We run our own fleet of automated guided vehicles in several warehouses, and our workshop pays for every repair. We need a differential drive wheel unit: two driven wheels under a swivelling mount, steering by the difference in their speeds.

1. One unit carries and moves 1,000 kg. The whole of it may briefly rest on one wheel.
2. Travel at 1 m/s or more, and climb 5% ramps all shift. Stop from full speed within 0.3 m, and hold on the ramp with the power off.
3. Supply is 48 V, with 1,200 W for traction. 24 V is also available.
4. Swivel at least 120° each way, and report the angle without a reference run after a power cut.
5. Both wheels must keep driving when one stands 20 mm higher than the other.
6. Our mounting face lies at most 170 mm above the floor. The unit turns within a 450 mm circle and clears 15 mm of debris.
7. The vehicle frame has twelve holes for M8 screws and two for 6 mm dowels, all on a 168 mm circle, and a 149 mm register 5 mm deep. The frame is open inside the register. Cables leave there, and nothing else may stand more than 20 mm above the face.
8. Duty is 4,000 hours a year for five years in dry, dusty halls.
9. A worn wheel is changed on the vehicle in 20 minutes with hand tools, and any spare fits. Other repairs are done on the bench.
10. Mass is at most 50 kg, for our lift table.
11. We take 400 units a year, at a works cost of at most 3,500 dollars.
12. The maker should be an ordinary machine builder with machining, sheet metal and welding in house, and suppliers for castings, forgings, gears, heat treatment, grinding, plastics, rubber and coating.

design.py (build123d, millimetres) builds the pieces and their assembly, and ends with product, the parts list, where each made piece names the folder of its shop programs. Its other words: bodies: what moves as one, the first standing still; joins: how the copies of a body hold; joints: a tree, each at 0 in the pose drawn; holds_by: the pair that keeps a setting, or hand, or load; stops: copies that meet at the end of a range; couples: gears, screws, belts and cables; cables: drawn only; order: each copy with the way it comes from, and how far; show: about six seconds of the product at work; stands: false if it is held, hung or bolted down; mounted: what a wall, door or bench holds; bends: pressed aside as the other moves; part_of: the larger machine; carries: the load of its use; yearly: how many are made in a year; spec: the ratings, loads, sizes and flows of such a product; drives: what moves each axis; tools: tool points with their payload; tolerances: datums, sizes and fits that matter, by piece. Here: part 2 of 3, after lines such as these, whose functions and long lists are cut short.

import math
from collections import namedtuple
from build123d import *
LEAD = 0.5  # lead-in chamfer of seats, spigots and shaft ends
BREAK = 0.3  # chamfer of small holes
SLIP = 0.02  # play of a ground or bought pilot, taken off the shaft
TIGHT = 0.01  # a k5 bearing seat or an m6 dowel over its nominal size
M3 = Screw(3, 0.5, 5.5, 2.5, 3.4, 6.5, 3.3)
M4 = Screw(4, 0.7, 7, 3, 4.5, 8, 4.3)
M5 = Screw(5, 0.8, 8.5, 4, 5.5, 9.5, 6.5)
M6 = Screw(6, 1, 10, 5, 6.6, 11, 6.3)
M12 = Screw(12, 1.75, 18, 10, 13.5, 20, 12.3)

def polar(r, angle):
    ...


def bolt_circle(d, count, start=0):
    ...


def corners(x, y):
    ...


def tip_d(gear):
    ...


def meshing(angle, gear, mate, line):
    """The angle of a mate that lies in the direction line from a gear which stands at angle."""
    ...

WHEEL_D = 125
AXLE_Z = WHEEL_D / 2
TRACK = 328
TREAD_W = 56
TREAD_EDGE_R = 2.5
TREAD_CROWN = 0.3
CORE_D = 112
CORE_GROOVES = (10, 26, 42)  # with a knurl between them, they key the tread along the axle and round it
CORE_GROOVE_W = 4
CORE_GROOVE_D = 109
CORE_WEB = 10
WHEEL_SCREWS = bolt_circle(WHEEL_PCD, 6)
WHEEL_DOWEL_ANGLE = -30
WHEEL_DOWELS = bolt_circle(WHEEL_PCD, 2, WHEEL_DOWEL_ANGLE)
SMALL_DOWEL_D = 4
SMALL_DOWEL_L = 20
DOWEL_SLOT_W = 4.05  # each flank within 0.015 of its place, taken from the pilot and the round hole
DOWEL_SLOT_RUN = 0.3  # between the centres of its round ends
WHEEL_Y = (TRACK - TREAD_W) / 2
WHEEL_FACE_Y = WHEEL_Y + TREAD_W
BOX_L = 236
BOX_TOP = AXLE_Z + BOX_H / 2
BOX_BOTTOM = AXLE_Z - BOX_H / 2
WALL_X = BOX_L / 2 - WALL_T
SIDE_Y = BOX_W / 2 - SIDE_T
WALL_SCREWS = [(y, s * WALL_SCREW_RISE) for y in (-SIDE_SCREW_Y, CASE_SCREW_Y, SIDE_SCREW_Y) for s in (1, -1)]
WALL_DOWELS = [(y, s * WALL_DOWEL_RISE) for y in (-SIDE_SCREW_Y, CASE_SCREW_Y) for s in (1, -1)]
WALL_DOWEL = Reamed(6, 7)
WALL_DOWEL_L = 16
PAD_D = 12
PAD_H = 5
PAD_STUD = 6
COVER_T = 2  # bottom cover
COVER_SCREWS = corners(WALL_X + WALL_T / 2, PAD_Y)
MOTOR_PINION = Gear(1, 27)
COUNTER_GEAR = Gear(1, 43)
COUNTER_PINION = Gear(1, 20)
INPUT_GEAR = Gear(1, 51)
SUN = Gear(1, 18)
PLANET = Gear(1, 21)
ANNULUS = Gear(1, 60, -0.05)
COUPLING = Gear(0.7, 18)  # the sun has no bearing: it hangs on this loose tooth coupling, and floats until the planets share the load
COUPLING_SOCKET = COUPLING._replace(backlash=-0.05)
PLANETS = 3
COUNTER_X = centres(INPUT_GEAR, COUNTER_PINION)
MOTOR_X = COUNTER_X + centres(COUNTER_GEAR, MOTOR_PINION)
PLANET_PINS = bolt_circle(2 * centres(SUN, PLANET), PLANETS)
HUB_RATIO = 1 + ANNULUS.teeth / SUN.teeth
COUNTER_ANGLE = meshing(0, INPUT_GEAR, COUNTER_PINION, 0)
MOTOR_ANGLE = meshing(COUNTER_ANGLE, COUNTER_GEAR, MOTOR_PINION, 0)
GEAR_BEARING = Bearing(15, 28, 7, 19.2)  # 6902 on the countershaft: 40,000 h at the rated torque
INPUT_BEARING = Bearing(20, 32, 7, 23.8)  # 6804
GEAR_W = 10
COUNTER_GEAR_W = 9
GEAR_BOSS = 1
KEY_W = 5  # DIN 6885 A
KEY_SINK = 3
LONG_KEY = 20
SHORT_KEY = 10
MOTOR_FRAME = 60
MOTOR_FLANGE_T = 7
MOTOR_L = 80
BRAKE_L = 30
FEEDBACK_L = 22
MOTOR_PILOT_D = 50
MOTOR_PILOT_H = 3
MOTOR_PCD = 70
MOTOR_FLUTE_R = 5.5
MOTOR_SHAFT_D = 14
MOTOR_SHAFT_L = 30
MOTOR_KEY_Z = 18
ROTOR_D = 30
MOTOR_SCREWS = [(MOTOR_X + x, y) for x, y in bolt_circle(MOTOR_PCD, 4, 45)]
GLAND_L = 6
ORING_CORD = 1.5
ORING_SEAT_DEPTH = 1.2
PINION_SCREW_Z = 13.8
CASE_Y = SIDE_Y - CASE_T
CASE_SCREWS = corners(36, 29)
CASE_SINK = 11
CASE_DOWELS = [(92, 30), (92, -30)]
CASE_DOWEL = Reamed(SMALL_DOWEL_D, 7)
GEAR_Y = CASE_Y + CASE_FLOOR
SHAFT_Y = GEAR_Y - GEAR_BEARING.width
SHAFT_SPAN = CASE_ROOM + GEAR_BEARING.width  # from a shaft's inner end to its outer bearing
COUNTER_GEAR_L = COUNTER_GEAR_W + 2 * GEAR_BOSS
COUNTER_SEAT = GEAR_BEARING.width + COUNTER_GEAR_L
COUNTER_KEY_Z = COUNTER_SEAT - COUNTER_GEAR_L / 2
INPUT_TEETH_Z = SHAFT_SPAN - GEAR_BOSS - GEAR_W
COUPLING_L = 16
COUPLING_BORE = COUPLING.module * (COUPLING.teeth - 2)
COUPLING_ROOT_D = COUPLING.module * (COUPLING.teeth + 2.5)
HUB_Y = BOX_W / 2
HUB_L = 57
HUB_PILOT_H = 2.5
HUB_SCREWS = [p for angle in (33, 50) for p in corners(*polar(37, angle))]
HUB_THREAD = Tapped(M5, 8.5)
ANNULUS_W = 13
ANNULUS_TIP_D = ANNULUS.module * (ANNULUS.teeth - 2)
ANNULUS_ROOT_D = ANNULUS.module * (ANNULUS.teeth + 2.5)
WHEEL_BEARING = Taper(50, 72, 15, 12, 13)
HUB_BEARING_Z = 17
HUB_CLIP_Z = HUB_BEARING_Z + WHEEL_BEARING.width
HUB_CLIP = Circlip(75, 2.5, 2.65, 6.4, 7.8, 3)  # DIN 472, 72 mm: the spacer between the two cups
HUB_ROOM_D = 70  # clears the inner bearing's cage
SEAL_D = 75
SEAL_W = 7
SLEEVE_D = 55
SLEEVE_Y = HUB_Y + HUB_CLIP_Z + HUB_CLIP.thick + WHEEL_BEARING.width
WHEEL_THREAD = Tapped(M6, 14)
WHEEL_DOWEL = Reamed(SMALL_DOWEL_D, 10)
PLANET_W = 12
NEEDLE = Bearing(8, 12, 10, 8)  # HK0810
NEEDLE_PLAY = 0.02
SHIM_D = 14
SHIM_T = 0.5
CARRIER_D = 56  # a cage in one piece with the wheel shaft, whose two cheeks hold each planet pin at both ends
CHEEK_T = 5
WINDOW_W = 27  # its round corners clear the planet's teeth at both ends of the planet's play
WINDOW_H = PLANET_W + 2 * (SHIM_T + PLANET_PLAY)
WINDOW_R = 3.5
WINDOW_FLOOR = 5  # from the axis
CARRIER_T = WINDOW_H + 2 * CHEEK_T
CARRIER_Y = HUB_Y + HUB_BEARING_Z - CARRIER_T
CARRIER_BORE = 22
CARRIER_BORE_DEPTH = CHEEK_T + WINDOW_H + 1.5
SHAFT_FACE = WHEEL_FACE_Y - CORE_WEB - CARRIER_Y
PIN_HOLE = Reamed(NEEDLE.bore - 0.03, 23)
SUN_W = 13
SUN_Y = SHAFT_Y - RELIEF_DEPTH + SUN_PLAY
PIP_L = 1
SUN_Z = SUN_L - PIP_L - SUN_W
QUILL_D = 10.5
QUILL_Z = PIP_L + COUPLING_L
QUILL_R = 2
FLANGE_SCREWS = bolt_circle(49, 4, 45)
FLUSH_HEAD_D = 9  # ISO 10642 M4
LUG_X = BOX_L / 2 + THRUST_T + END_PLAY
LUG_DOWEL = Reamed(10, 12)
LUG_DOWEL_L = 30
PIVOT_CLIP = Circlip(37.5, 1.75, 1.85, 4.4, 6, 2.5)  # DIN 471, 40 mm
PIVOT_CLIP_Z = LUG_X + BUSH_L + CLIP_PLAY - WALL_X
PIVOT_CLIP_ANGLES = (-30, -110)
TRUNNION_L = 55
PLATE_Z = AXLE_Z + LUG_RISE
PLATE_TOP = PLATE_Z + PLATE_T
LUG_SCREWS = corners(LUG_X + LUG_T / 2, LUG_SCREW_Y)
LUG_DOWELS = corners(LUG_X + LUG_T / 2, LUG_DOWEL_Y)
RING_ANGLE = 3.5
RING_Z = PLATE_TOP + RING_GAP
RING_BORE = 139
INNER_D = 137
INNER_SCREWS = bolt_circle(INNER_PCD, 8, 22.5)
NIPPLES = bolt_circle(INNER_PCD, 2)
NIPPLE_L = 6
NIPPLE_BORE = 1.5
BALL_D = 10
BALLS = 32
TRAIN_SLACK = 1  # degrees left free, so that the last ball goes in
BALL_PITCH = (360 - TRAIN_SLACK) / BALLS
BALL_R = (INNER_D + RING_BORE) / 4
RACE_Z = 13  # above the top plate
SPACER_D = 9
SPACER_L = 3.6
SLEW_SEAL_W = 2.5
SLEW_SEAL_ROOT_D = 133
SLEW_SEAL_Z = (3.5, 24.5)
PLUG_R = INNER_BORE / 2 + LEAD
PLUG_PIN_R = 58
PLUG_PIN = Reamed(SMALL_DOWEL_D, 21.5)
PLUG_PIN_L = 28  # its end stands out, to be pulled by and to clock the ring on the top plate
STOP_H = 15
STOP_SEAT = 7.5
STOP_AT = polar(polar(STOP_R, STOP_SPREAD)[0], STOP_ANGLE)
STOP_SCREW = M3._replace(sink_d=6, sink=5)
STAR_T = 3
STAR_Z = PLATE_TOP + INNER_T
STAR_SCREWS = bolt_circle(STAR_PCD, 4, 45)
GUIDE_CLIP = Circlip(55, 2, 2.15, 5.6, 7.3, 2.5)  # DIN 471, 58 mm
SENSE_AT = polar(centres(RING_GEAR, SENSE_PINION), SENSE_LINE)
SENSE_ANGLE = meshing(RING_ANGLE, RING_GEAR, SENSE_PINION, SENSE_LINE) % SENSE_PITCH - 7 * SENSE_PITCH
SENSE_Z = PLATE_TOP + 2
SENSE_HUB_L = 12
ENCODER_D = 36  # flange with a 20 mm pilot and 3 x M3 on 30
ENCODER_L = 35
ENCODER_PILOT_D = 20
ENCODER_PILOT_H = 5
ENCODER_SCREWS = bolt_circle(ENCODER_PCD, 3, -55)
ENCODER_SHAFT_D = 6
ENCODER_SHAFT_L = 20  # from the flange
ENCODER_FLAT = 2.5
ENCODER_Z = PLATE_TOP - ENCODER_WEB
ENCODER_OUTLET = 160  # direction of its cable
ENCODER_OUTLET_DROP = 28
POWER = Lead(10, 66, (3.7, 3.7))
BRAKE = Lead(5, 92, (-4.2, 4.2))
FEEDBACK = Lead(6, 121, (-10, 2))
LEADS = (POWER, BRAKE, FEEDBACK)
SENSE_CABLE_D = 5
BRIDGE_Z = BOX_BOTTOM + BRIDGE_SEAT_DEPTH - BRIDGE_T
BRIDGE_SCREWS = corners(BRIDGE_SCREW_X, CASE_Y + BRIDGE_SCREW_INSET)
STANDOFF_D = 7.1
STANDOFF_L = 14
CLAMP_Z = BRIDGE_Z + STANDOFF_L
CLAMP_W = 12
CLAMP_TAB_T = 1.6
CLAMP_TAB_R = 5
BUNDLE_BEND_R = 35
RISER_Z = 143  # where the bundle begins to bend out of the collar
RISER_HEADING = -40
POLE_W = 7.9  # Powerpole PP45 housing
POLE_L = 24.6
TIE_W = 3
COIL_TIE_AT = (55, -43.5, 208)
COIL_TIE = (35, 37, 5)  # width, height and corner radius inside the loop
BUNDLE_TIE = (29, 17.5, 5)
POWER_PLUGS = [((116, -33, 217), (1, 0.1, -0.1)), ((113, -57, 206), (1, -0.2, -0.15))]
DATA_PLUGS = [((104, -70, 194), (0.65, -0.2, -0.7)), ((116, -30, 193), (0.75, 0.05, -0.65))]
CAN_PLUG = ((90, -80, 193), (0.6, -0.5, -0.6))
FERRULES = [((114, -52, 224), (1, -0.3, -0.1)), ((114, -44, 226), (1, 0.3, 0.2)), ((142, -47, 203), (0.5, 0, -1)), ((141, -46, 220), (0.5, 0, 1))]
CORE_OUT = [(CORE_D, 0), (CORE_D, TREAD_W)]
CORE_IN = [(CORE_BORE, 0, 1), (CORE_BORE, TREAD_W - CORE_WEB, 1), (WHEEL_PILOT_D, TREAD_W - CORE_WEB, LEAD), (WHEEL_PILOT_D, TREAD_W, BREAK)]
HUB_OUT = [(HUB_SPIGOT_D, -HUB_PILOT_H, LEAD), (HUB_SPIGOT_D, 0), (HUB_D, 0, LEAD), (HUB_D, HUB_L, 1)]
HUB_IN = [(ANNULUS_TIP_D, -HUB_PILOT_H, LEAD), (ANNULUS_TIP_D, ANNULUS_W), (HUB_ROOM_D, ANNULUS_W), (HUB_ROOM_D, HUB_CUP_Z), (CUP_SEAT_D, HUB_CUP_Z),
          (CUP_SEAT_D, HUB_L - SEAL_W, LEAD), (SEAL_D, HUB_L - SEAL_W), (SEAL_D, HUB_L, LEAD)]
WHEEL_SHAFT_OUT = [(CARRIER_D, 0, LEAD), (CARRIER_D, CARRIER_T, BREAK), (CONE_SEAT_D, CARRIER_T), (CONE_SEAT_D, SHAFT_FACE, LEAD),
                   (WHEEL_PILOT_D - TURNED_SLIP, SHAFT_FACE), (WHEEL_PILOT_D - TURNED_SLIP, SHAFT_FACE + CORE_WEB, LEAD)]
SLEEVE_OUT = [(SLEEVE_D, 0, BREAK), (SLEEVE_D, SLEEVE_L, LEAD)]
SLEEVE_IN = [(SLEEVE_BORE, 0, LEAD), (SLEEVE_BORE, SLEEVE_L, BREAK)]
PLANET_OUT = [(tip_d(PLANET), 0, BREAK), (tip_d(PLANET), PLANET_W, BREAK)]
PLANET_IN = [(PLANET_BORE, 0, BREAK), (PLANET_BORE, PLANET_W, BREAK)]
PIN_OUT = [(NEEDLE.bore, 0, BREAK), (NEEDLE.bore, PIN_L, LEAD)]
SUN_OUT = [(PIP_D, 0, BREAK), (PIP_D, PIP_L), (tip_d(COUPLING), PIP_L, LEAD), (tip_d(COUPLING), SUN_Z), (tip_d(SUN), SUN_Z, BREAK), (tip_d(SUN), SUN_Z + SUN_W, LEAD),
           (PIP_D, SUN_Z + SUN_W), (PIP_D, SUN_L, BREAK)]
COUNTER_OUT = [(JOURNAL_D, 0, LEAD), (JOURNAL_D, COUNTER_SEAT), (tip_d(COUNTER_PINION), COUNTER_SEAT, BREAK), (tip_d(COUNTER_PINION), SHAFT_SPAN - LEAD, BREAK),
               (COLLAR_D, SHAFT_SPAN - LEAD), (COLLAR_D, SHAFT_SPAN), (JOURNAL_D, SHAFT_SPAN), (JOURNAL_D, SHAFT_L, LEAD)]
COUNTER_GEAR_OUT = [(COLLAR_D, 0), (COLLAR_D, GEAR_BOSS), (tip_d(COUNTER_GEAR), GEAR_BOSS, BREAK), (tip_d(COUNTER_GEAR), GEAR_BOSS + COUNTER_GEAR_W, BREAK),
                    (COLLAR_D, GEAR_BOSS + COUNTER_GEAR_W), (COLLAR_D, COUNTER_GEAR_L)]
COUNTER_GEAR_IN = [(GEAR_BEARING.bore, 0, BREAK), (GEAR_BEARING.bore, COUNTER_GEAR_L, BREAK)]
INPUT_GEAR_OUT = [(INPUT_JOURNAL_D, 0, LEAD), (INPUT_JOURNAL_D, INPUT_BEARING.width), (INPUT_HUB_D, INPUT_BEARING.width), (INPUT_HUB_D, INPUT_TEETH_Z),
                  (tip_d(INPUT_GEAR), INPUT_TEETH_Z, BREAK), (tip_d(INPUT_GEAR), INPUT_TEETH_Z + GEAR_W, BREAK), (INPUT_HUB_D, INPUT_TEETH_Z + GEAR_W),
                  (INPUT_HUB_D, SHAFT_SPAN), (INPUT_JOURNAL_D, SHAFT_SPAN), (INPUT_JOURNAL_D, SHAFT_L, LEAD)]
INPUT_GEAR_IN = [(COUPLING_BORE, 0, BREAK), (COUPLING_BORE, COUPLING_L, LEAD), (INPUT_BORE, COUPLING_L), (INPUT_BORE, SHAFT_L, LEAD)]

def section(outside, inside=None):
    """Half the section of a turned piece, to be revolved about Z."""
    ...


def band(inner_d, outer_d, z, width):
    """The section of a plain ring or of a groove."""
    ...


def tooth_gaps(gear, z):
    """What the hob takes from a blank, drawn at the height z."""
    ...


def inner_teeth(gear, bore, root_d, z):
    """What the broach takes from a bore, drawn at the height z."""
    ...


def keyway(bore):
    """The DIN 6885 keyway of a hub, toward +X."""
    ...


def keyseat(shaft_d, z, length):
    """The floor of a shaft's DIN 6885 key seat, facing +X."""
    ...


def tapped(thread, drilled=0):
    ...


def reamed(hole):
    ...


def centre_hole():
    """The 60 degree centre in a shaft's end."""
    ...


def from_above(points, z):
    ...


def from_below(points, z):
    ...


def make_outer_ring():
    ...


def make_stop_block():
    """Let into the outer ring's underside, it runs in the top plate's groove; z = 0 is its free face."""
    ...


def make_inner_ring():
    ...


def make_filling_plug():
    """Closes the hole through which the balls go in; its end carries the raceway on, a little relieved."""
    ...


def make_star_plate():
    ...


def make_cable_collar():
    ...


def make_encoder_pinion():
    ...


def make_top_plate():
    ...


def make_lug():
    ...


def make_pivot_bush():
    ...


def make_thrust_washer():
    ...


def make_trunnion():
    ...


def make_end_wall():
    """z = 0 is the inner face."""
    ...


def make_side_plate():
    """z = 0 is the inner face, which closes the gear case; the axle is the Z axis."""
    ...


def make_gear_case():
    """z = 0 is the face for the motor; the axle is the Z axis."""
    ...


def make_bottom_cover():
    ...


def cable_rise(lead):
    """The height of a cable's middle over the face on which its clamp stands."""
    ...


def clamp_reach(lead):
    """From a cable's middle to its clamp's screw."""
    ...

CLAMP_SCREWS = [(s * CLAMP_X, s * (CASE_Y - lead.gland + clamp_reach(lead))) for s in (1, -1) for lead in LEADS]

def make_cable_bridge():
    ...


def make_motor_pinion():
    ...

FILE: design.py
def make_countershaft():
    with BuildPart() as shaft:
        revolve(section(COUNTER_OUT), Axis.Z)
        extrude(tooth_gaps(COUNTER_PINION, COUNTER_SEAT), SHAFT_SPAN - LEAD - COUNTER_SEAT, mode=Mode.SUBTRACT)
        extrude(keyseat(GEAR_BEARING.bore, COUNTER_KEY_Z, SHORT_KEY), KEY_W, mode=Mode.SUBTRACT)
    return shaft.part


def make_counter_gear():
    with BuildPart() as gear:
        revolve(section(COUNTER_GEAR_OUT, COUNTER_GEAR_IN), Axis.Z)
        extrude(tooth_gaps(COUNTER_GEAR, GEAR_BOSS), COUNTER_GEAR_W, mode=Mode.SUBTRACT)
        extrude(keyway(GEAR_BEARING.bore), COUNTER_GEAR_L, mode=Mode.SUBTRACT)
    return gear.part


def make_input_gear():
    """Runs in its own two bearings, and turns the sun by the teeth in its bore."""
    with BuildPart() as gear:
        revolve(section(INPUT_GEAR_OUT, INPUT_GEAR_IN), Axis.Z)
        extrude(tooth_gaps(INPUT_GEAR, INPUT_TEETH_Z), GEAR_W, mode=Mode.SUBTRACT)
        extrude(inner_teeth(COUPLING_SOCKET, COUPLING_BORE, COUPLING_ROOT_D, 0), COUPLING_L, mode=Mode.SUBTRACT)
    return gear.part


def make_sun_shaft():
    with BuildPart() as shaft:
        revolve(section(SUN_OUT), Axis.Z)
        with BuildSketch(Plane.XZ):  # the quill, in which both hobs run out
            with Locations((QUILL_D / 2, QUILL_Z)):
                RectangleRounded(tip_d(SUN), SUN_Z - QUILL_Z, QUILL_R, align=Align.MIN)
        revolve(axis=Axis.Z, mode=Mode.SUBTRACT)
        extrude(tooth_gaps(COUPLING, PIP_L), COUPLING_L + QUILL_R, mode=Mode.SUBTRACT)
        extrude(tooth_gaps(SUN, SUN_Z), SUN_W, mode=Mode.SUBTRACT)
    return shaft.part


def make_planet():
    with BuildPart() as planet:
        revolve(section(PLANET_OUT, PLANET_IN), Axis.Z)
        extrude(tooth_gaps(PLANET, 0), PLANET_W, mode=Mode.SUBTRACT)
    return planet.part


def make_planet_pin():
    with BuildPart() as pin:
        revolve(section(PIN_OUT), Axis.Z)
    return pin.part


def make_hub_housing():
    """The annulus of the planetary stage and the seat of the wheel bearings; z = 0 bears on the side plate."""
    with BuildPart() as hub:
        revolve(section(HUB_OUT, HUB_IN), Axis.Z)
        revolve(band(HUB_ROOM_D, HUB_CLIP.groove_d, HUB_CLIP_Z, HUB_CLIP.groove_w), Axis.Z, mode=Mode.SUBTRACT)
        with Locations(*from_below(HUB_SCREWS, 0)):
            add(tapped(HUB_THREAD), mode=Mode.SUBTRACT)
        extrude(inner_teeth(ANNULUS, ANNULUS_TIP_D, ANNULUS_ROOT_D, -HUB_PILOT_H), HUB_PILOT_H + ANNULUS_W, mode=Mode.SUBTRACT)
    return hub.part


def make_wheel_shaft():
    """The planet carrier at z = 0, the wheel's seat and pilot at the other end."""
    with BuildPart() as shaft:
        revolve(section(WHEEL_SHAFT_OUT), Axis.Z)
        with Locations(*from_below([(0, 0)], 0)):
            Hole(CARRIER_BORE / 2, CARRIER_BORE_DEPTH)
        with BuildSketch(*[Plane((x, y, CARRIER_T / 2), x_dir=(0, 0, 1), z_dir=(x, y, 0)) for x, y in bolt_circle(2 * WINDOW_FLOOR, PLANETS)]):
            RectangleRounded(WINDOW_H, WINDOW_W, WINDOW_R)
        extrude(amount=CARRIER_D / 2, mode=Mode.SUBTRACT)
        with Locations(*from_below(PLANET_PINS, 0)):
            add(reamed(PIN_HOLE), mode=Mode.SUBTRACT)
        with Locations(*from_above(WHEEL_SCREWS, SHAFT_FACE)):
            add(tapped(WHEEL_THREAD), mode=Mode.SUBTRACT)
        with Locations(*from_above(WHEEL_DOWELS, SHAFT_FACE)):
            add(reamed(WHEEL_DOWEL), mode=Mode.SUBTRACT)
        with Locations((0, 0, SHAFT_FACE + CORE_WEB)):
            add(centre_hole(), mode=Mode.SUBTRACT)
    return shaft.part


def make_seal_sleeve():
    with BuildPart() as sleeve:
        revolve(section(SLEEVE_OUT, SLEEVE_IN), Axis.Z)
    return sleeve.part


def dowel_slot():
    with BuildSketch() as slot:
        with Locations(WHEEL_DOWELS[1]):
            SlotCenterToCenter(DOWEL_SLOT_RUN, DOWEL_SLOT_W, rotation=WHEEL_DOWEL_ANGLE)
    return slot.sketch


def make_wheel_core():
    with BuildPart() as core:
        revolve(section(CORE_OUT, CORE_IN), Axis.Z)
        for z in CORE_GROOVES:
            revolve(band(CORE_GROOVE_D, CORE_D, z, CORE_GROOVE_W), Axis.Z, mode=Mode.SUBTRACT)
        with Locations(*from_above(WHEEL_SCREWS, TREAD_W)):
            CounterBoreHole(M6.clear / 2, M6.sink_d / 2, M6.sink)
        with Locations(WHEEL_DOWELS[0]):
            Hole(SMALL_DOWEL_D / 2)
        extrude(dowel_slot(), TREAD_W, mode=Mode.SUBTRACT)
    return core.part


def tread_section():
    shoulder = WHEEL_D / 2 - TREAD_CROWN
    with BuildSketch(Plane.XZ) as half:
        with BuildLine():
            Polyline((shoulder, 0), (CORE_D / 2, 0), (CORE_D / 2, TREAD_W), (shoulder, TREAD_W))
            ThreePointArc((shoulder, TREAD_W), (WHEEL_D / 2, TREAD_W / 2), (shoulder, 0))
        make_face()
        fillet(half.vertices().group_by(Axis.X)[-1], TREAD_EDGE_R)
    return half.sketch


def make_tread():
    with BuildPart() as tread:
        revolve(tread_section(), Axis.Z)
        for z in CORE_GROOVES:
            revolve(band(CORE_GROOVE_D, CORE_D, z, CORE_GROOVE_W), Axis.Z)
    return tread.part


# ------------------------------------------------------------------ bought pieces
UP = (Align.CENTER, Align.CENTER, Align.MIN)


def make_screw(d, length, head, key, socket):
    """A socket screw: head is its turned profile from the bearing face up."""
    with BuildPart() as screw:
        revolve(section([(d, -length, min(0.12 * d, 0.6)), *head]), Axis.Z)
        with BuildSketch(Plane.XY.offset(head[-1][1])):
            RegularPolygon(key / 2, 6, major_radius=False)
        extrude(amount=-socket, mode=Mode.SUBTRACT)
    return screw.part


def make_cap_screw(size, length):
    return make_screw(size.d, length, [(size.d, 0), (size.head_d, 0), (size.head_d, size.d, 0.1 * size.d)], size.key, 0.55 * size.d)


def make_button_screw(d, length, key):
    return make_screw(d, length, [(d, 0), (1.9 * d, 0), (1.9 * d, 0.08 * d), (1.7 * d, 0.24 * d), (1.3 * d, 0.42 * d), (0.8 * d, 0.55 * d)], key, 0.33 * d)


def make_flush_screw(length):
    return make_screw(M4.d, length, [(M4.d, (M4.d - FLUSH_HEAD_D) / 2), (FLUSH_HEAD_D, 0)], 2.5, 1.8)


def make_set_screw(length):
    return make_screw(M4.d, length, [(M4.d, 0)], 2, 2.5)


def make_cable_clamp(lead):
    """A steel band in a rubber liner, closed by the screw through its two tabs; the screw stands at the origin and the cable runs along X."""
    with BuildPart() as clamp:
        with BuildSketch():
            Rectangle(CLAMP_W, clamp_reach(lead), align=(Align.CENTER, Align.MAX))
            RectangleRounded(CLAMP_W, 2 * CLAMP_TAB_R, CLAMP_TAB_R - 1)
            Circle(M4.clear / 2, mode=Mode.SUBTRACT)
        extrude(amount=CLAMP_TAB_T)
        with BuildSketch(Plane((0, -clamp_reach(lead), cable_rise(lead)), z_dir=(1, 0, 0))):
            Circle(cable_rise(lead) - 0.1)
            Circle(lead.d / 2, mode=Mode.SUBTRACT)
        extrude(amount=CLAMP_W / 2, both=True)
    return clamp.part


def make_dowel(d, length):
    with BuildPart() as dowel:
        revolve(section([(d, 0, min(0.1 * d, LEAD)), (d, length, min(0.1 * d, LEAD))]), Axis.Z)
    return dowel.part


def make_key(length):
    with BuildPart() as key:
        extrude(keyseat(2 * KEY_SINK, 0, length), KEY_W)
    return key.part


def make_ring(bore, d, width):
    with BuildPart() as ring:
        revolve(band(bore, d, 0, width), Axis.Z)
    return ring.part


def make_bearing_inner(size):
    with BuildPart() as ring:
        revolve(section([(size.ring_d, 0), (size.ring_d, size.width)], [(size.bore, 0, BREAK), (size.bore, size.width, BREAK)]), Axis.Z)
    return ring.part


def make_bearing_outer(size):
    with BuildPart() as ring:
        revolve(section([(size.d, 0, BREAK), (size.d, size.width, BREAK)], [(size.ring_d + 0.1, 0), (size.ring_d + 0.1, size.width)]), Axis.Z)
    return ring.part


def roller_d(size, z):
    """Over the rollers of a taper bearing, z from the back of its cone."""
    return size.d - 3 - 2 * (z - size.width + size.cup) * math.tan(math.radians(size.angle))


def make_bearing_cone(size):
    start, end = size.width - size.cup, size.width - 1
    back_d, front_d = (size.bore + size.d) / 2, size.bore + 7
    outside = [(back_d, 0), (back_d, start), (roller_d(size, start), start), (roller_d(size, end), end), (front_d, end), (front_d, size.width)]
    with BuildPart() as cone:
        revolve(section(outside, [(size.bore, 0, LEAD), (size.bore, size.width, BREAK)]), Axis.Z)
    return cone.part


def make_bearing_cup(size):
    ends = (size.width - size.cup, size.width)
    with BuildPart() as cup:
        revolve(section([(size.d, z, BREAK) for z in ends], [(roller_d(size, z) + 0.04, z) for z in ends]), Axis.Z)
    return cup.part


def make_circlip(size, side):
    """side is 1 for a clip on a shaft and -1 for one in a bore; the eyes lie toward -Y."""
    seat_r = size.groove_d / 2
    eye_r = seat_r + side * size.eye / 2
    spread = math.degrees(size.eye / eye_r)
    eyes = [polar(eye_r, -90 + s * spread) for s in (1, -1)]
    with BuildPart() as clip:
        with BuildSketch():
            with Locations((0, side * size.back / 4)):
                Circle(seat_r + 0.75 * size.back if side > 0 else seat_r - 0.75 * size.back)
            if side > 0:
                Circle(seat_r, mode=Mode.SUBTRACT)
            else:
                free = Circle(seat_r, mode=Mode.PRIVATE) - Pos(0, -size.back / 4) * Circle(seat_r - 0.75 * size.back, mode=Mode.PRIVATE)
                add(free, mode=Mode.REPLACE)
            with Locations(*eyes):
                Circle(size.eye / 2 - 0.1)
                Circle(size.hole / 2, mode=Mode.SUBTRACT)
            Polygon((0, 0), *[polar(2 * seat_r, -90 + s * spread / 2) for s in (-1, 1)], align=None, mode=Mode.SUBTRACT)
        extrude(amount=size.thick)
    return clip.part


def make_lip_seal():
    lip_d = SLEEVE_D - 1
    with BuildPart() as seal:
        revolve(section([(SEAL_D, 0, BREAK), (SEAL_D, SEAL_W)], [(lip_d + 2, 0), (lip_d, 1.5), (lip_d + 3, 3.5), (lip_d + 3, SEAL_W)]), Axis.Z)
        revolve(band(lip_d + 6, SEAL_D - 3, 0, SEAL_W - 1.5), Axis.Z, mode=Mode.SUBTRACT)
    return seal.part


def make_slewing_seal():
    lip_d = RING_BORE + 1
    with BuildPart() as seal:
        revolve(section([(INNER_D, 0), (lip_d, 1), (lip_d, SLEW_SEAL_W - 1), (INNER_D, SLEW_SEAL_W)], [(SLEW_SEAL_ROOT_D, 0), (SLEW_SEAL_ROOT_D, SLEW_SEAL_W)]), Axis.Z)
    return seal.part


def make_o_ring():
    with BuildPart() as ring:
        Torus((MOTOR_PILOT_D + ORING_CORD) / 2, ORING_CORD / 2)
    return ring.part


def make_ball():
    with BuildPart() as ball:
        Sphere(BALL_D / 2)
    return ball.part


def make_ball_spacer():
    half_pitch = polar(BALL_R, BALL_PITCH / 2)[1]
    with BuildPart() as spacer:
        Cylinder(SPACER_D / 2, SPACER_L)
        with Locations((0, 0, half_pitch), (0, 0, -half_pitch)):
            Sphere(BALL_D / 2 + 0.05, mode=Mode.SUBTRACT)
    return spacer.part


def make_grease_nipple():
    with BuildPart() as nipple:
        revolve(section([(M6.d, -NIPPLE_L, LEAD), (M6.d, 0)], [(NIPPLE_BORE, -NIPPLE_L), (NIPPLE_BORE, -1.5), (NIPPLE_BORE + 3, 0)]), Axis.Z)
    return nipple.part


def make_rock_pad():
    with BuildPart() as pad:
        revolve(section([(M4.d, -PAD_STUD, LEAD), (M4.d, 0), (PAD_D, 0), (PAD_D, PAD_H)]), Axis.Z)
    return pad.part


def make_motor_part(start, length, lead, fluted_from=0):
    """A length of the motor's square body with one cable gland, behind the flange face z = 0."""
    with BuildPart() as body:
        with BuildSketch(Plane.XY.offset(-start)):
            RectangleRounded(MOTOR_FRAME, MOTOR_FRAME, 4)
        extrude(amount=-length)
        with BuildSketch(Plane.XY.offset(-start - fluted_from)):
            with PolarLocations(MOTOR_PCD / 2 + MOTOR_FLUTE_R * math.sqrt(2), 4, 45):
                RectangleRounded(4 * MOTOR_FLUTE_R, 4 * MOTOR_FLUTE_R, MOTOR_FLUTE_R, rotation=45)
        extrude(amount=-length, mode=Mode.SUBTRACT)
        with BuildSketch(Plane((-MOTOR_FRAME / 2, AXLE_Z - CLAMP_Z - cable_rise(lead), -lead.gland), z_dir=(-1, 0, 0))):
            RegularPolygon(lead.d / 2 + 2, 6, major_radius=False)
        extrude(amount=GLAND_L)
    return body.part


def make_motor():
    with BuildPart() as motor:
        add(make_motor_part(0, MOTOR_L, POWER, MOTOR_FLANGE_T))
        revolve(section([(MOTOR_PILOT_D - SLIP, 0), (MOTOR_PILOT_D - SLIP, MOTOR_PILOT_H, LEAD)]), Axis.Z)
        with PolarLocations(MOTOR_PCD / 2, 4, 45):
            Hole(M5.clear / 2)
        Hole(MOTOR_SHAFT_D / 2 + 0.025)
        revolve(band(MOTOR_SHAFT_D - 1, ROTOR_D + 1, -MOTOR_L + 10, MOTOR_L - 20), Axis.Z, mode=Mode.SUBTRACT)
    return motor.part


def make_motor_rotor():
    shaft_d = MOTOR_SHAFT_D - TIGHT
    with BuildPart() as rotor:
        revolve(section([(shaft_d, 0.5 - MOTOR_L), (shaft_d, MOTOR_SHAFT_L, LEAD)]), Axis.Z)
        revolve(band(shaft_d - 1, ROTOR_D, -MOTOR_L + 10.1, MOTOR_L - 20.2), Axis.Z)
        extrude(keyseat(MOTOR_SHAFT_D, MOTOR_KEY_Z, LONG_KEY), KEY_W, mode=Mode.SUBTRACT)
    return rotor.part


def make_swivel_encoder():
    with BuildPart() as encoder:
        revolve(section([(ENCODER_D, -ENCODER_L, 1), (ENCODER_D, 0, LEAD), (ENCODER_PILOT_D - SLIP, 0), (ENCODER_PILOT_D - SLIP, ENCODER_PILOT_H, LEAD)]), Axis.Z)
        with Locations((0, 0, ENCODER_PILOT_H)):
            Hole(ENCODER_SHAFT_D / 2 + 0.02, 20)
        with Locations(*ENCODER_SCREWS):
            Hole(M3.d / 2, 6)
        with BuildSketch(Plane((*polar(ENCODER_D / 2 - 1, ENCODER_OUTLET), -ENCODER_OUTLET_DROP), z_dir=(*polar(1, ENCODER_OUTLET), 0))):
            Circle(SENSE_CABLE_D / 2 + 2)
        extrude(amount=GLAND_L + 1)
    return encoder.part


def make_encoder_shaft():
    with BuildPart() as shaft:
        revolve(section([(ENCODER_SHAFT_D - TIGHT, ENCODER_PILOT_H - 19.9), (ENCODER_SHAFT_D - TIGHT, ENCODER_SHAFT_L, BREAK)]), Axis.Z)
        with Locations((ENCODER_FLAT, 0, ENCODER_PILOT_H + 3)):
            Box(ENCODER_SHAFT_D, ENCODER_SHAFT_D, ENCODER_SHAFT_L, align=(Align.MIN, Align.CENTER, Align.MIN), mode=Mode.SUBTRACT)
    return shaft.part


def make_power_plug(turn):
    """Four dovetailed poles, keyed by their hoods, of which the two toward -X are turned by that angle; the cable enters at z = 0."""
    with BuildPart() as plug:
        Box(2 * POLE_W, 2 * POLE_W, POLE_L, align=UP)
        with BuildSketch(Plane.XY.offset(POLE_L)):
            with Locations(*[Pos(x, y) * Rot(0, 0, turn * (x < 0)) * Pos(0, POLE_W / 6) for x, y in corners(POLE_W / 2, POLE_W / 2)]):
                Rectangle(POLE_W - 1.6, POLE_W / 2)
        extrude(amount=-POLE_L / 3, mode=Mode.SUBTRACT)
    return plug.part


def make_data_plug(male):
    """A 15-pole D-sub in its hood; the cable enters at z = 0."""
    with BuildPart() as plug:
        with BuildSketch(Plane.XZ) as hood:
            Polygon((-6, 0), (6, 0), (16, 16), (16, 32), (-16, 32), (-16, 16), align=None)
            fillet(hood.vertices(), 2)
        extrude(amount=7, both=True)
        with BuildSketch(Plane.XY.offset(32)) as shell:
            Trapezoid(18, 8.4, 80)
            fillet(shell.vertices(), 2)
            offset(amount=-0.6, mode=Mode.SUBTRACT if male else Mode.INTERSECT)
        extrude(amount=6)
    return plug.part

def make_can_plug():
    """M12, A-coded; the cable enters at z = 0."""
    with BuildPart() as plug:
        revolve(section([(8, 0), (12, 10), (12, 26), (14.5, 26), (14.5, 35, LEAD), (12, 35), (12, 43, LEAD)]), Axis.Z)
        with Locations((0, 0, 43)):
            Hole(4.2, 8)
    return plug.part


def make_ferrule():
    with BuildPart() as ferrule:
        revolve(section([(3, 0), (3, 3), (1.5, 4), (1.5, 10)]), Axis.Z)
    return ferrule.part


def make_cable_tie(width, height, radius):
    with BuildPart() as tie:
        with BuildSketch():
            RectangleRounded(width + 2, height + 2, radius + 1)
            RectangleRounded(width, height, radius, mode=Mode.SUBTRACT)
            with Locations((0, height / 2 + 2)):
                Rectangle(4.5, 3.5)
        extrude(amount=TIE_W / 2, both=True)
    return tie.part


# ------------------------------------------------------------------ frames of the assembly
HALVES = [Pos(0, 0, AXLE_Z) * Rot(0, 0, turn) for turn in (0, 180)]
DRIVES = [half * Rot(-90, 0, 0) for half in HALVES]  # left and right: Z points out along the axle, the motor lies toward +X
ENDS = [half * Plane.YZ.location for half in HALVES]  # front and rear: Z points out along the rock axis, Y up
RING = Pos(0, 0, RING_Z) * Rot(0, 0, RING_ANGLE)
SENSE = Pos(*SENSE_AT, 0) * Rot(0, 0, SENSE_ANGLE)
STOP = RING * Pos(*STOP_AT, STOP_SEAT - STOP_H)
CLAMPS = {lead: [half * Pos(*at, CLAMP_Z - AXLE_Z) for half in HALVES] for lead, at in zip(LEADS, CLAMP_SCREWS)}
MOTOR = Pos(MOTOR_X, 0, CASE_Y)
ROTOR = MOTOR * Rot(0, 0, MOTOR_ANGLE)
PINION = Pos(MOTOR_X, 0, GEAR_Y + GEAR_BOSS - LEAD) * Rot(0, 0, MOTOR_ANGLE)
COUNTER = Pos(COUNTER_X, 0, SHAFT_Y) * Rot(0, 0, COUNTER_ANGLE)
PLANET_Y = CARRIER_Y + (CARRIER_T - PLANET_W) / 2
SHIMS = [Pos(x, y, CARRIER_Y + CHEEK_T + z) for x, y in PLANET_PINS for z in (0, WINDOW_H - SHIM_T)]
PLANET_PLACES = [Pos(x, y, PLANET_Y) * Rot(0, 0, meshing(0, SUN, PLANET, k * 360 / PLANETS)) for k, (x, y) in enumerate(PLANET_PINS)]
INPUT_BEARINGS, GEAR_BEARINGS = ([Pos(x, 0, y) for y in (SHAFT_Y, SIDE_Y)] for x in (0, COUNTER_X))
WHEEL_BEARINGS = [Pos(0, 0, HUB_Y + HUB_BEARING_Z), *from_below([(0, 0)], SLEEVE_Y)]
SPACER_ANGLES = [90 + TRAIN_SLACK / 2 + (k + 0.5) * BALL_PITCH for k in range(BALLS)]
BALL_ANGLES = [90, *(a + BALL_PITCH / 2 for a in SPACER_ANGLES[:-1])]


def both(frames, places, piece):
    """The copies of a piece at these places in each of the frames."""
    return [frame * place * piece for frame in frames for place in places]


def aimed(point, way, level=False):
    """Z along way; X square to the axle, or level."""
    return Plane(point, x_dir=Vector((0, 0, 1) if level else (0, 1, 0)).cross(Vector(way)), z_dir=way).location


def riser(angle):
    """The bundle's section, that far round its bend out of the collar: Z runs along it, X across and Y up."""
    return Rot(0, 0, RISER_HEADING) * Pos(BUNDLE_BEND_R, 0, RISER_Z) * Rot(0, angle, 0) * Pos(-BUNDLE_BEND_R, 0, 0) * Rot(0, 0, 90)


if __name__ == "__main__":
    small_dowel = make_dowel(SMALL_DOWEL_D, SMALL_DOWEL_L)
    nipple = make_grease_nipple()
    button_screw = make_button_screw(M4.d, 8, 2.5)
    ball, spacer, lug_screw, lug_dowel = make_ball(), make_ball_spacer(), make_cap_screw(M12, 25), make_dowel(LUG_DOWEL.d, LUG_DOWEL_L)
    WORLD = [Location()]
    assembly = Compound(children=[
        RING * make_outer_ring(),  # Outer ring-1
        STOP * make_stop_block(),  # Stop block-1
        STOP * Pos(0, 0, STOP_SCREW.sink) * Rot(180, 0, 0) * make_cap_screw(M3, 16),  # Stop screw-1
        Pos(0, 0, PLATE_TOP) * make_inner_ring(),  # Inner ring-1
        *both(WORLD, [Pos(*polar(BALL_R, a), PLATE_TOP + RACE_Z) for a in BALL_ANGLES], ball),  # Ball
        *both(WORLD, [Rot(0, 0, a) * Pos(polar(BALL_R, BALL_PITCH / 2)[0], 0, PLATE_TOP + RACE_Z) * Rot(90, 0, 0) for a in SPACER_ANGLES], spacer),  # Ball spacer
        *both(WORLD, [Pos(0, 0, PLATE_TOP + z) for z in SLEW_SEAL_Z], make_slewing_seal()),  # Slewing seal
        Pos(0, PLUG_R, PLATE_TOP + RACE_Z) * Rot(-90, 0, 0) * make_filling_plug(),  # Filling plug-1
        Pos(0, PLUG_PIN_R, PLATE_TOP + PLUG_PIN.depth - PLUG_PIN_L) * make_dowel(PLUG_PIN.d, PLUG_PIN_L),  # Plug pin-1
        *both(WORLD, from_above(NIPPLES, STAR_Z), nipple),  # Grease nipple
        *both(WORLD, from_above(INNER_SCREWS, STAR_Z - M6.sink), make_cap_screw(M6, 35)),  # Ring screw
        Pos(0, 0, STAR_Z) * make_star_plate(),  # Star plate-1
        *both(WORLD, from_above(STAR_SCREWS, STAR_Z + STAR_T), make_button_screw(M5.d, 10, 3)),  # Star screw
        Pos(0, 0, STAR_Z + STAR_T) * make_cable_collar(),  # Cable collar-1
        Pos(0, 0, STAR_Z - GUIDE_CLIP.thick) * make_circlip(GUIDE_CLIP, 1),  # Collar circlip-1
        Pos(0, 0, PLATE_Z) * make_top_plate(),  # Top plate-1
        Pos(*SENSE_AT, ENCODER_Z) * make_swivel_encoder(),  # Swivel encoder-1
        SENSE * Pos(0, 0, ENCODER_Z) * make_encoder_shaft(),  # Encoder shaft-1
        *both([Pos(*SENSE_AT, 0)], from_above(ENCODER_SCREWS, PLATE_TOP), make_button_screw(M3.d, 10, 2)),  # Encoder screw
        SENSE * Pos(0, 0, SENSE_Z) * make_encoder_pinion(),  # Encoder pinion-1
        SENSE * Pos(ENCODER_FLAT + 10, 0, SENSE_Z + SENSE_HUB_L / 2) * Rot(0, 90, 0) * make_set_screw(10),  # Encoder set screw-1
        *both(ENDS, [Pos(0, 0, LUG_X)], make_lug()),  # Lug
        *both(ENDS, [Pos(0, 0, LUG_X)], make_pivot_bush()),  # Pivot bush
        *both(WORLD, from_above(LUG_SCREWS, PLATE_TOP - M12.sink), lug_screw),  # Lug screw
        *both(WORLD, from_above(LUG_DOWELS, PLATE_TOP - LUG_DOWEL_L), lug_dowel),  # Lug dowel
        *both(ENDS, [Pos(0, 0, WALL_X)], make_end_wall()),  # End wall
        *both(ENDS, [Pos(0, 0, WALL_X)], make_trunnion()),  # Trunnion
        *both(ENDS, from_below(FLANGE_SCREWS, WALL_X), make_flush_screw(12)),  # Trunnion screw
        *both(ENDS, [Pos(0, 0, BOX_L / 2)], make_thrust_washer()),  # Thrust washer
        *both(ENDS, [Pos(0, 0, WALL_X + TRUNNION_L)], nipple),  # Pivot nipple
        *both(WORLD, [end * Pos(0, 0, WALL_X + PIVOT_CLIP_Z) * Rot(0, 0, a) for end, a in zip(ENDS, PIVOT_CLIP_ANGLES)], make_circlip(PIVOT_CLIP, 1)),  # Pivot circlip
        *both(ENDS, from_above(WALL_SCREWS, BOX_L / 2 - M6.sink), make_cap_screw(M6, 20)),  # Wall screw
        *both(ENDS, from_below(WALL_DOWELS, WALL_X + WALL_DOWEL.depth), make_dowel(WALL_DOWEL.d, WALL_DOWEL_L)),  # Wall dowel
        *both(WORLD, from_above(COVER_SCREWS, BOX_TOP), make_rock_pad()),  # Rock pad
        Pos(0, 0, BOX_BOTTOM - COVER_T) * make_bottom_cover(),  # Bottom cover-1
        *both(WORLD, from_below(COVER_SCREWS, BOX_BOTTOM - COVER_T), button_screw),  # Cover screw
        Pos(0, 0, BRIDGE_Z) * make_cable_bridge(),  # Cable bridge-1
        *both(WORLD, from_below(BRIDGE_SCREWS, BRIDGE_Z), button_screw),  # Bridge screw
        *both(WORLD, from_above(CLAMP_SCREWS, BRIDGE_Z), make_ring(M4.d, STANDOFF_D, STANDOFF_L)),  # Clamp standoff
        *both(WORLD, CLAMPS[POWER], make_cable_clamp(POWER)),  # Power cable clamp
        *both(WORLD, CLAMPS[BRAKE], make_cable_clamp(BRAKE)),  # Brake cable clamp
        *both(WORLD, CLAMPS[FEEDBACK], make_cable_clamp(FEEDBACK)),  # Encoder cable clamp
        *both(WORLD, from_above(CLAMP_SCREWS, CLAMP_Z + CLAMP_TAB_T), button_screw),  # Clamp screw
        *both(DRIVES, [Pos(0, 0, SIDE_Y)], make_side_plate()),  # Side plate
        *both(DRIVES, [Pos(0, 0, CASE_Y)], make_gear_case()),  # Gear case
        *both(DRIVES, from_above(CASE_DOWELS, SIDE_Y - CASE_DOWEL.depth + LEAD), small_dowel),  # Case dowel
        *both(DRIVES, from_below(CASE_SCREWS, CASE_Y + CASE_SINK), make_cap_screw(M5, 30)),  # Case screw
        *both(DRIVES, [MOTOR], make_motor()),  # Motor
        *both(DRIVES, [ROTOR], make_motor_rotor()),  # Motor rotor
        *both(DRIVES, [MOTOR], make_motor_part(MOTOR_L, BRAKE_L, BRAKE)),  # Motor brake
        *both(DRIVES, [MOTOR], make_motor_part(MOTOR_L + BRAKE_L, FEEDBACK_L, FEEDBACK)),  # Motor encoder
        *both(DRIVES, [MOTOR * Pos(0, 0, ORING_SEAT_DEPTH / 2)], make_o_ring()),  # Motor O-ring
        *both(DRIVES, from_below(MOTOR_SCREWS, CASE_Y - MOTOR_FLANGE_T), make_cap_screw(M5, 12)),  # Motor screw
        *both(DRIVES, [ROTOR * Pos(MOTOR_SHAFT_D / 2 - KEY_SINK, 0, MOTOR_KEY_Z)], make_key(LONG_KEY)),  # Motor key
        *both(DRIVES, [PINION], make_motor_pinion()),  # Motor pinion
        *both(DRIVES, [PINION * Pos(0, MOTOR_SHAFT_D / 2 + 5, PINION_SCREW_Z) * Rot(-90, 0, 0)], make_set_screw(5)),  # Pinion set screw
        *both(DRIVES, [COUNTER], make_countershaft()),  # Countershaft
        *both(DRIVES, [COUNTER * Pos(GEAR_BEARING.bore / 2 - KEY_SINK, 0, COUNTER_KEY_Z)], make_key(SHORT_KEY)),  # Counter key
        *both(DRIVES, [COUNTER * Pos(0, 0, GEAR_BEARING.width)], make_counter_gear()),  # Counter gear
        *both(DRIVES, [Pos(0, 0, SUN_Y)], make_sun_shaft()),  # Sun shaft
        *both(DRIVES, [Pos(0, 0, SHAFT_Y)], make_input_gear()),  # Input gear
        *both(DRIVES, INPUT_BEARINGS, make_bearing_inner(INPUT_BEARING)),  # Input bearing inner
        *both(DRIVES, INPUT_BEARINGS, make_bearing_outer(INPUT_BEARING)),  # Input bearing outer
        *both(DRIVES, GEAR_BEARINGS, make_bearing_inner(GEAR_BEARING)),  # Gear bearing inner
        *both(DRIVES, GEAR_BEARINGS, make_bearing_outer(GEAR_BEARING)),  # Gear bearing outer
        *both(DRIVES, [Pos(0, 0, HUB_Y)], make_hub_housing()),  # Hub housing
        *both(DRIVES, from_below(HUB_SCREWS, SIDE_Y + M5.sink), make_cap_screw(M5, 16)),  # Hub screw
        *both(DRIVES, WHEEL_BEARINGS, make_bearing_cone(WHEEL_BEARING)),  # Wheel bearing inner
        *both(DRIVES, WHEEL_BEARINGS, make_bearing_cup(WHEEL_BEARING)),  # Wheel bearing outer
        *both(DRIVES, [Pos(0, 0, HUB_Y + HUB_CLIP_Z)], make_circlip(HUB_CLIP, -1)),  # Hub circlip
        *both(DRIVES, [Pos(0, 0, HUB_Y + HUB_L - SEAL_W)], make_lip_seal()),  # Hub seal
        *both(DRIVES, [Pos(0, 0, CARRIER_Y)], make_wheel_shaft()),  # Wheel shaft
        *both(DRIVES, [Pos(0, 0, SLEEVE_Y)], make_seal_sleeve()),  # Seal sleeve
        *both(DRIVES, from_above(PLANET_PINS, CARRIER_Y), make_planet_pin()),  # Planet pin
        *both(DRIVES, SHIMS, make_ring(NEEDLE.bore + 0.05, SHIM_D, SHIM_T)),  # Planet shim
        *both(DRIVES, PLANET_PLACES, make_planet()),  # Planet
        *both(DRIVES, from_above(PLANET_PINS, PLANET_Y + (PLANET_W - NEEDLE.width) / 2), make_ring(NEEDLE.bore + NEEDLE_PLAY, NEEDLE.d, NEEDLE.width)),  # Needle bearing
        *both(DRIVES, [Pos(0, 0, WHEEL_Y)], make_wheel_core()),  # Wheel core
        *both(DRIVES, [Pos(0, 0, WHEEL_Y)], make_tread()),  # Tread
        *both(DRIVES, from_above(WHEEL_SCREWS, WHEEL_FACE_Y - M6.sink), make_cap_screw(M6, 16)),  # Wheel screw
        *both(DRIVES, from_above(WHEEL_DOWELS, WHEEL_FACE_Y - CORE_WEB - WHEEL_DOWEL.depth), small_dowel),  # Wheel dowel
        aimed(*POWER_PLUGS[0]) * make_power_plug(0),  # Left power plug-1
        aimed(*POWER_PLUGS[1]) * make_power_plug(90),  # Right power plug-1
        aimed(*DATA_PLUGS[0]) * make_data_plug(male=True),  # Left encoder plug-1
        aimed(*DATA_PLUGS[1]) * make_data_plug(male=False),  # Right encoder plug-1
        aimed(*CAN_PLUG) * make_can_plug(),  # CAN plug-1
        *both(WORLD, [aimed(*p) for p in FERRULES], make_ferrule()),  # Brake ferrule
        Pos(COIL_TIE_AT) * Plane.YZ.location * make_cable_tie(*COIL_TIE),  # Cable tie-1
        riser(90) * make_cable_tie(*BUNDLE_TIE),  # Bundle tie-1
    ])


# ------------------------------------------------------------------ product
def copies(piece, count, half=0):
    """The names of count copies; half 1 gives those of the second drive or end."""
    return [f"{piece}-{half * count + k + 1}" for k in range(count)]


def made(material, finish, **more):
    return {"material": material, "finish": finish, **more}


def thread_into(size, point, depth, male=False):
    return {"male": male, "d": size.d, "pitch": size.pitch, "from": [*point, 0], "to": [*point, -depth]}


BLACK = "blackened steel"
GEAR_STEEL = "case-hardening steel 16MnCr5"
ALLOY_STEEL = "alloy steel 42CrMo4"
MADE = {
    "Outer ring": made(ALLOY_STEEL, BLACK), "Inner ring": made(ALLOY_STEEL, BLACK), "Filling plug": made(ALLOY_STEEL, BLACK), "Stop block": made(ALLOY_STEEL, BLACK),
    "Star plate": made("steel DC01", BLACK), "Cable collar": made("steel C45", BLACK),
    "Encoder pinion": made("acetal (POM)", "#f0efe4 plastic"), "Top plate": made("steel C45", BLACK), "Lug": made("steel C45", BLACK),
    "Pivot bush": made("phosphor bronze", "bronze"), "Thrust washer": made("phosphor bronze", "bronze"), "Trunnion": made(ALLOY_STEEL, "steel"),
    "End wall": made("steel C45", BLACK), "Side plate": made("steel C45", BLACK), "Gear case": made("steel C45", BLACK),
    "Bottom cover": made("steel DC01", BLACK), "Cable bridge": made("structural steel S355", BLACK),
    "Motor pinion": made(GEAR_STEEL, "steel"), "Countershaft": made(GEAR_STEEL, "steel"), "Counter gear": made(GEAR_STEEL, "steel"),
    "Sun shaft": made(GEAR_STEEL, "steel"), "Input gear": made(GEAR_STEEL, "steel"), "Planet": made(GEAR_STEEL, "steel"), "Planet pin": made(GEAR_STEEL, "steel"),
    "Hub housing": made(ALLOY_STEEL, BLACK), "Wheel shaft": made(ALLOY_STEEL, "steel"), "Seal sleeve": made("bearing steel 100Cr6", "steel"),
    "Wheel core": made("steel C45", BLACK),
    # The tread is cross-linked polyurethane rubber of 93 Shore A (ISO 1629 AU), cast and cured on the blasted and primed core, then turned true
    "Tread": made("rubber PU", "#e8920f plastic"),
}
SERVO = "servo motor, 60 frame, 48 V 600 W 3000 rpm, with shaft seal, 24 V 2 N m holding brake and 2500-line encoder"
ENCODER = "multi-turn absolute encoder, 36 mm, 24 V 1 W, CANopen"
# Screws are class 10.9 and set with medium thread locker; the flat joints of gear case and hub get sealant, and the gears run in grease
SCREWS = {
    "Ring screw": "ISO4762 M6x35", "Star screw": "ISO7380 M5x10", "Encoder screw": "ISO7380 M3x10", "Encoder set screw": "ISO4026 M4x10",
    "Lug screw": "ISO4762 M12x25", "Trunnion screw": "ISO10642 M4x12", "Wall screw": "ISO4762 M6x20", "Cover screw": "ISO7380 M4x8",
    "Bridge screw": "ISO7380 M4x8", "Clamp screw": "ISO7380 M4x8", "Stop screw": "ISO4762 M3x16", "Case screw": "ISO4762 M5x30",
    "Motor screw": "ISO4762 M5x12", "Pinion set screw": "ISO4026 M4x5", "Hub screw": "ISO4762 M5x16", "Wheel screw": "ISO4762 M6x16",
}
BOUGHT = {
    **{name: {"bought": size, "finish": BLACK} for name, size in SCREWS.items()},
    "Lug dowel": {"bought": "ISO2338 10x30"}, "Wall dowel": {"bought": "ISO2338 6x16"}, "Plug pin": {"bought": "ISO2338 4x28"},
    **{name: {"bought": "ISO2338 4x20"} for name in ("Case dowel", "Wheel dowel")},
    **{name: {"bought": f"parallel key DIN 6885 A 5x5x{length}", "material": "steel C45", "finish": "steel"}
       for name, length in (("Motor key", LONG_KEY), ("Counter key", SHORT_KEY))},
    **{name: {"bought": size, "material": "spring steel", "finish": BLACK, "flexible": True}
       for name, size in (("Pivot circlip", "circlip DIN 471 40x1.75"), ("Collar circlip", "circlip DIN 471 58x2"), ("Hub circlip", "circlip DIN 472 72x2.5"))},
    "Ball": {"bought": "BALL 10"},
    "Ball spacer": {"bought": "slewing ring spacer for 10 mm balls", "material": "PA6", "finish": "white plastic"},
    "Slewing seal": {"bought": "slewing ring lip seal strip 3.5x2.5 NBR, cut to length and closed", "material": "rubber NBR", "finish": "black rubber"},
    "Grease nipple": {"bought": "flush grease nipple DIN 3405 M6", "material": "brass C360", "finish": "brass", "threads": [thread_into(M6, (0, 0), NIPPLE_L, True)]},
    "Pivot nipple": {"bought": "flush steel grease nipple DIN 3405 M6", "material": "free-cutting steel 11SMnPb30", "finish": BLACK,
                     "threads": [thread_into(M6, (0, 0), NIPPLE_L, True)]},
    "Swivel encoder": {"bought": ENCODER, "finish": "aluminium", "grams": 110, "threads": [thread_into(M3, p, 6) for p in ENCODER_SCREWS]},
    "Encoder shaft": {"bought": ENCODER, "finish": "steel", "grams": 10},
    "Rock pad": {"bought": "polyurethane bumper 12x5 with M4 stud", "material": "TPU", "finish": "black rubber", "threads": [thread_into(M4, (0, 0), PAD_STUD, True)]},
    "Motor": {"bought": SERVO, "finish": "black paint", "grams": 1050},
    "Motor rotor": {"bought": SERVO, "finish": "steel", "grams": 380},
    "Motor brake": {"bought": SERVO, "finish": "black paint", "grams": 450},
    "Motor encoder": {"bought": SERVO, "finish": "black plastic", "grams": 90},
    "Motor O-ring": {"bought": "ORING 50x1.5", "material": "rubber NBR"},
    "Gear bearing inner": {"bought": "BEARING 6902"}, "Gear bearing outer": {"bought": "BEARING 6902"},
    "Input bearing inner": {"bought": "BEARING 6804"}, "Input bearing outer": {"bought": "BEARING 6804"},
    "Wheel bearing inner": {"bought": "taper roller bearing 32910 50x72x15", "material": "bearing steel 100Cr6", "finish": "steel", "grams": 125},
    "Wheel bearing outer": {"bought": "taper roller bearing 32910 50x72x15", "material": "bearing steel 100Cr6", "finish": "steel", "grams": 65},
    "Hub seal": {"bought": "radial shaft lip seal 55x75x7 NBR", "material": "rubber NBR", "finish": "black rubber"},
    "Needle bearing": {"bought": "drawn cup needle bearing HK0810", "material": "bearing steel 100Cr6", "finish": "steel", "grams": 3},
    "Planet shim": {"bought": "hardened shim washer DIN 988 8x14x0.5", "material": "spring steel", "finish": "steel"},
    "Clamp standoff": {"bought": f"STANDOFF M4x{STANDOFF_L}"},
    **{f"{name} cable clamp": {"bought": f"rubber-lined cable clamp DIN 3016-1 {lead.d}x{CLAMP_W}", "material": "galvanised steel DX51D", "finish": "black rubber", "grams": 5}
       for name, lead in zip(("Power", "Brake", "Encoder"), LEADS)},
    # No plug of the harness fits another's socket
    **{f"{side} power plug": {"bought": f"4-pole motor plug, 2 x 2 Powerpole PP45, 55 A a pole, {coding}", "material": "PC", "finish": "#f0ecd8 plastic", "grams": 12}
       for side, coding in (("Left", "hoods in line"), ("Right", "two hoods turned"))},
    **{f"{side} encoder plug": {"bought": f"15-pole D-sub plug with hood, {gender}", "material": "ABS", "finish": "black plastic", "grams": 20}
       for side, gender in (("Left", "male"), ("Right", "female"))},
    "CAN plug": {"bought": "5-pole M12 plug, A-coded, CiA 303", "material": "PA6", "finish": "black plastic", "grams": 15},
    "Brake ferrule": {"bought": "wire end ferrule 0.5 mm2", "material": "copper", "finish": "tin", "grams": 0.2},
    **{name: {"bought": f"cable tie 3 x {length}", "material": "PA6", "finish": "black plastic", "flexible": True} for name, length in (("Cable tie", 200), ("Bundle tie", 150))},
}
PLUGS = ["Left power plug-1", "Right power plug-1", "Left encoder plug-1", "Right encoder plug-1", "CAN plug-1"]
CABLE_CLAMPS = [name for piece in ("Power", "Brake", "Encoder") for name in copies(f"{piece} cable clamp", 2)]
SIDES = ("left", "right")


def spot(frame, *point):
    return list((frame * Pos(*point)).position)


def heading(frame, *way):
    return list((frame * Pos(*way)).position - frame.position)


def drive_bodies(k):
    side = SIDES[k]
    return {
        f"{side} wheel": [*(name for piece, count in (("Wheel shaft", 1), ("Wheel core", 1), ("Tread", 1), ("Seal sleeve", 1), ("Wheel screw", 6), ("Wheel dowel", 2),
                                                    ("Wheel bearing inner", 2), ("Planet pin", PLANETS), ("Planet shim", 2 * PLANETS)) for name in copies(piece, count, k))],
        **{f"{side} planet {n + 1}": list(pair) for n, pair in enumerate(zip(copies("Planet", PLANETS, k), copies("Needle bearing", PLANETS, k)))},
        f"{side} sun": [f"Sun shaft-{k + 1}", f"Input gear-{k + 1}", *copies("Input bearing inner", 2, k)],
        f"{side} countershaft": [f"Countershaft-{k + 1}", f"Counter key-{k + 1}", f"Counter gear-{k + 1}", *copies("Gear bearing inner", 2, k)],
        f"{side} rotor": [f"Motor rotor-{k + 1}", f"Motor key-{k + 1}", f"Motor pinion-{k + 1}", f"Pinion set screw-{k + 1}"],
    }


def drive_joints(k):
    side = SIDES[k]
    axes = [("wheel", "box", (0, 0, TRACK / 2)), ("sun", "box", (0, 0, SIDE_Y)), ("countershaft", "box", (COUNTER_X, 0, SIDE_Y)), ("rotor", "box", (MOTOR_X, 0, CASE_Y)),
            *((f"planet {n + 1}", f"{side} wheel", (x, y, PLANET_Y + PLANET_W / 2)) for n, (x, y) in enumerate(PLANET_PINS))]
    return [{"name": f"{side} {name}", "type": "hinge", "on": on, "moves": f"{side} {name}", "at": spot(DRIVES[k], *at), "axis": [0, 1, 0]} for name, on, at in axes]


def drive_couples(k):
    side, n = SIDES[k], k + 1
    planets = copies("Planet", PLANETS, k)
    planet_ratio = -ANNULUS.teeth / PLANET.teeth
    return [
        *({"follows": f"{side} planet {i + 1}", "drive": f"{side} wheel", "ratio": planet_ratio, "between": [planet, f"Hub housing-{n}"], "planet": True} for i, planet in enumerate(planets)),
        {"follows": f"{side} sun", "drive": f"{side} planet 1", "ratio": HUB_RATIO / planet_ratio, "between": [f"Sun shaft-{n}", planets[0]], "planet": True},
        {"follows": f"{side} countershaft", "drive": f"{side} sun", "ratio": -INPUT_GEAR.teeth / COUNTER_PINION.teeth, "between": [f"Countershaft-{n}", f"Input gear-{n}"]},
        {"follows": f"{side} rotor", "drive": f"{side} countershaft", "ratio": -COUNTER_GEAR.teeth / MOTOR_PINION.teeth, "between": [f"Motor pinion-{n}", f"Counter gear-{n}"]},
    ]


def drive_joins(k):
    n = k + 1
    pressed = [
        *((ring, f"Input gear-{n}") for ring in copies("Input bearing inner", 2, k)),
        *((piece, f"Countershaft-{n}") for piece in (*copies("Gear bearing inner", 2, k), f"Counter gear-{n}")),
        *((cup, f"Hub housing-{n}") for cup in copies("Wheel bearing outer", 2, k)),
        *((ring, f"Wheel shaft-{n}") for ring in copies("Wheel bearing inner", 2, k)), (f"Seal sleeve-{n}", f"Wheel shaft-{n}"),
        *((pin, f"Wheel shaft-{n}") for pin in copies("Planet pin", PLANETS, k) + copies("Wheel dowel", 2, k)),
        *zip(copies("Needle bearing", PLANETS, k), copies("Planet", PLANETS, k)), (f"Hub seal-{n}", f"Hub housing-{n}"),
        *((dowel, f"Side plate-{n}") for dowel in copies("Case dowel", 2, k)), (f"Pivot bush-{n}", f"Lug-{n}"),
        *((dowel, f"End wall-{n}") for dowel in copies("Wall dowel", 4, k)),
    ]
    return [*([a, b, "press"] for a, b in pressed), [f"Tread-{n}", f"Wheel core-{n}", "overmould"]]


def put(names, way=None, travel=40):
    step = {"put": [names] if isinstance(names, str) else list(names)}
    return {**step, "from": list(way), "travel": travel} if way else step


def group(name, *steps):
    return {"group": name, "steps": list(steps)}


def drive_steps(k):
    """One drive, built aside: carrier, hub, side plate, gears, case and motor."""
    side, n = SIDES[k], k + 1
    out, back = heading(DRIVES[k], 0, 0, 1), heading(DRIVES[k], 0, 0, -1)
    input_bearings, gear_bearings, wheel_bearings = (list(zip(copies(f"{name} bearing inner", 2, k), copies(f"{name} bearing outer", 2, k))) for name in ("Input", "Gear", "Wheel"))
    planets = zip(copies("Planet", PLANETS, k), copies("Needle bearing", PLANETS, k))
    windows = [heading(DRIVES[k], *polar(1, i * 360 / PLANETS), 0) for i in range(PLANETS)]
    return [
        *(group(f"{side} planet set {i + 1}", put(planet), put(needle, out, 15)) for i, (planet, needle) in enumerate(planets)),
        group(f"{side} carrier", put(f"Wheel shaft-{n}"),
              *(put(pieces, way, 25) for i, way in enumerate(windows) for pieces in (copies("Planet shim", 2, PLANETS * k + i), f"@{side} planet set {i + 1}")),
              put(copies("Planet pin", PLANETS, k), back, 30), put(copies("Wheel dowel", 2, k), out, 25)),
        # The shaft is pressed into the inner cone while a tube backs that up through the open bore
        group(f"{side} hub", put(f"Hub housing-{n}"), put(wheel_bearings[0], out, 45), put(f"Hub circlip-{n}", out, 30), put(f"@{side} carrier", back, 80),
              put(wheel_bearings[1], out), put(f"Seal sleeve-{n}", out, 25), put(f"Hub seal-{n}", out, 25)),
        # Each gear bearing is pressed on by its inner ring; both shafts then slide into the side plate together, in mesh
        group(f"{side} input set", put(f"Input gear-{n}"), put(input_bearings[0], back, 10), put(input_bearings[1], out, 10)),
        group(f"{side} counter set", put(f"Countershaft-{n}"), put(gear_bearings[1], out, 10), put(f"Counter key-{n}", heading(DRIVES[k] * COUNTER, 1, 0, 0), 10),
              put(f"Counter gear-{n}", back, 25), put(gear_bearings[0], back, 10)),
        group(f"{side} gears", put(f"@{side} input set"), put(f"@{side} counter set", heading(DRIVES[k], 1, 0, 0), 20)),
        group(f"{side} motor", put([f"{piece}-{n}" for piece in ("Motor", "Motor rotor", "Motor brake", "Motor encoder")]), put(f"Motor O-ring-{n}", out),
              put(f"Motor key-{n}", heading(DRIVES[k] * ROTOR, 1, 0, 0), 10), put(f"Motor pinion-{n}", out, 25), put(f"Pinion set screw-{n}", heading(DRIVES[k] * ROTOR, 0, 1, 0), 10)),
        group(f"{side} drive", put(f"Side plate-{n}"), put(f"@{side} hub", out, 15), put(copies("Hub screw", 8, k), back, 25), put(copies("Case dowel", 2, k), back, 20),
              put(f"Sun shaft-{n}", back), put(f"@{side} gears", back, 45), put(f"Gear case-{n}", back), put(copies("Case screw", 4, k), back, 45),
              put(f"@{side} motor", back), put(copies("Motor screw", 4, k), back, 140)),
    ]


def ball_steps():
    """Balls and spacers go in through the filling hole, and are pushed round both ways from it."""
    train = [*zip(copies("Ball", BALLS), BALL_ANGLES), *zip(copies("Ball spacer", BALLS), SPACER_ANGLES)]
    turns = sorted(((name, (270 - angle) % 360 - 180) for name, angle in train), key=lambda item: -abs(item[1]))
    return [{**put(name, (0, -1, 0), 35), **({"turn": {"at": [0, 0, PLATE_TOP + RACE_Z], "axis": [0, 0, 1], "angle": angle}} if angle else {})} for name, angle in turns]
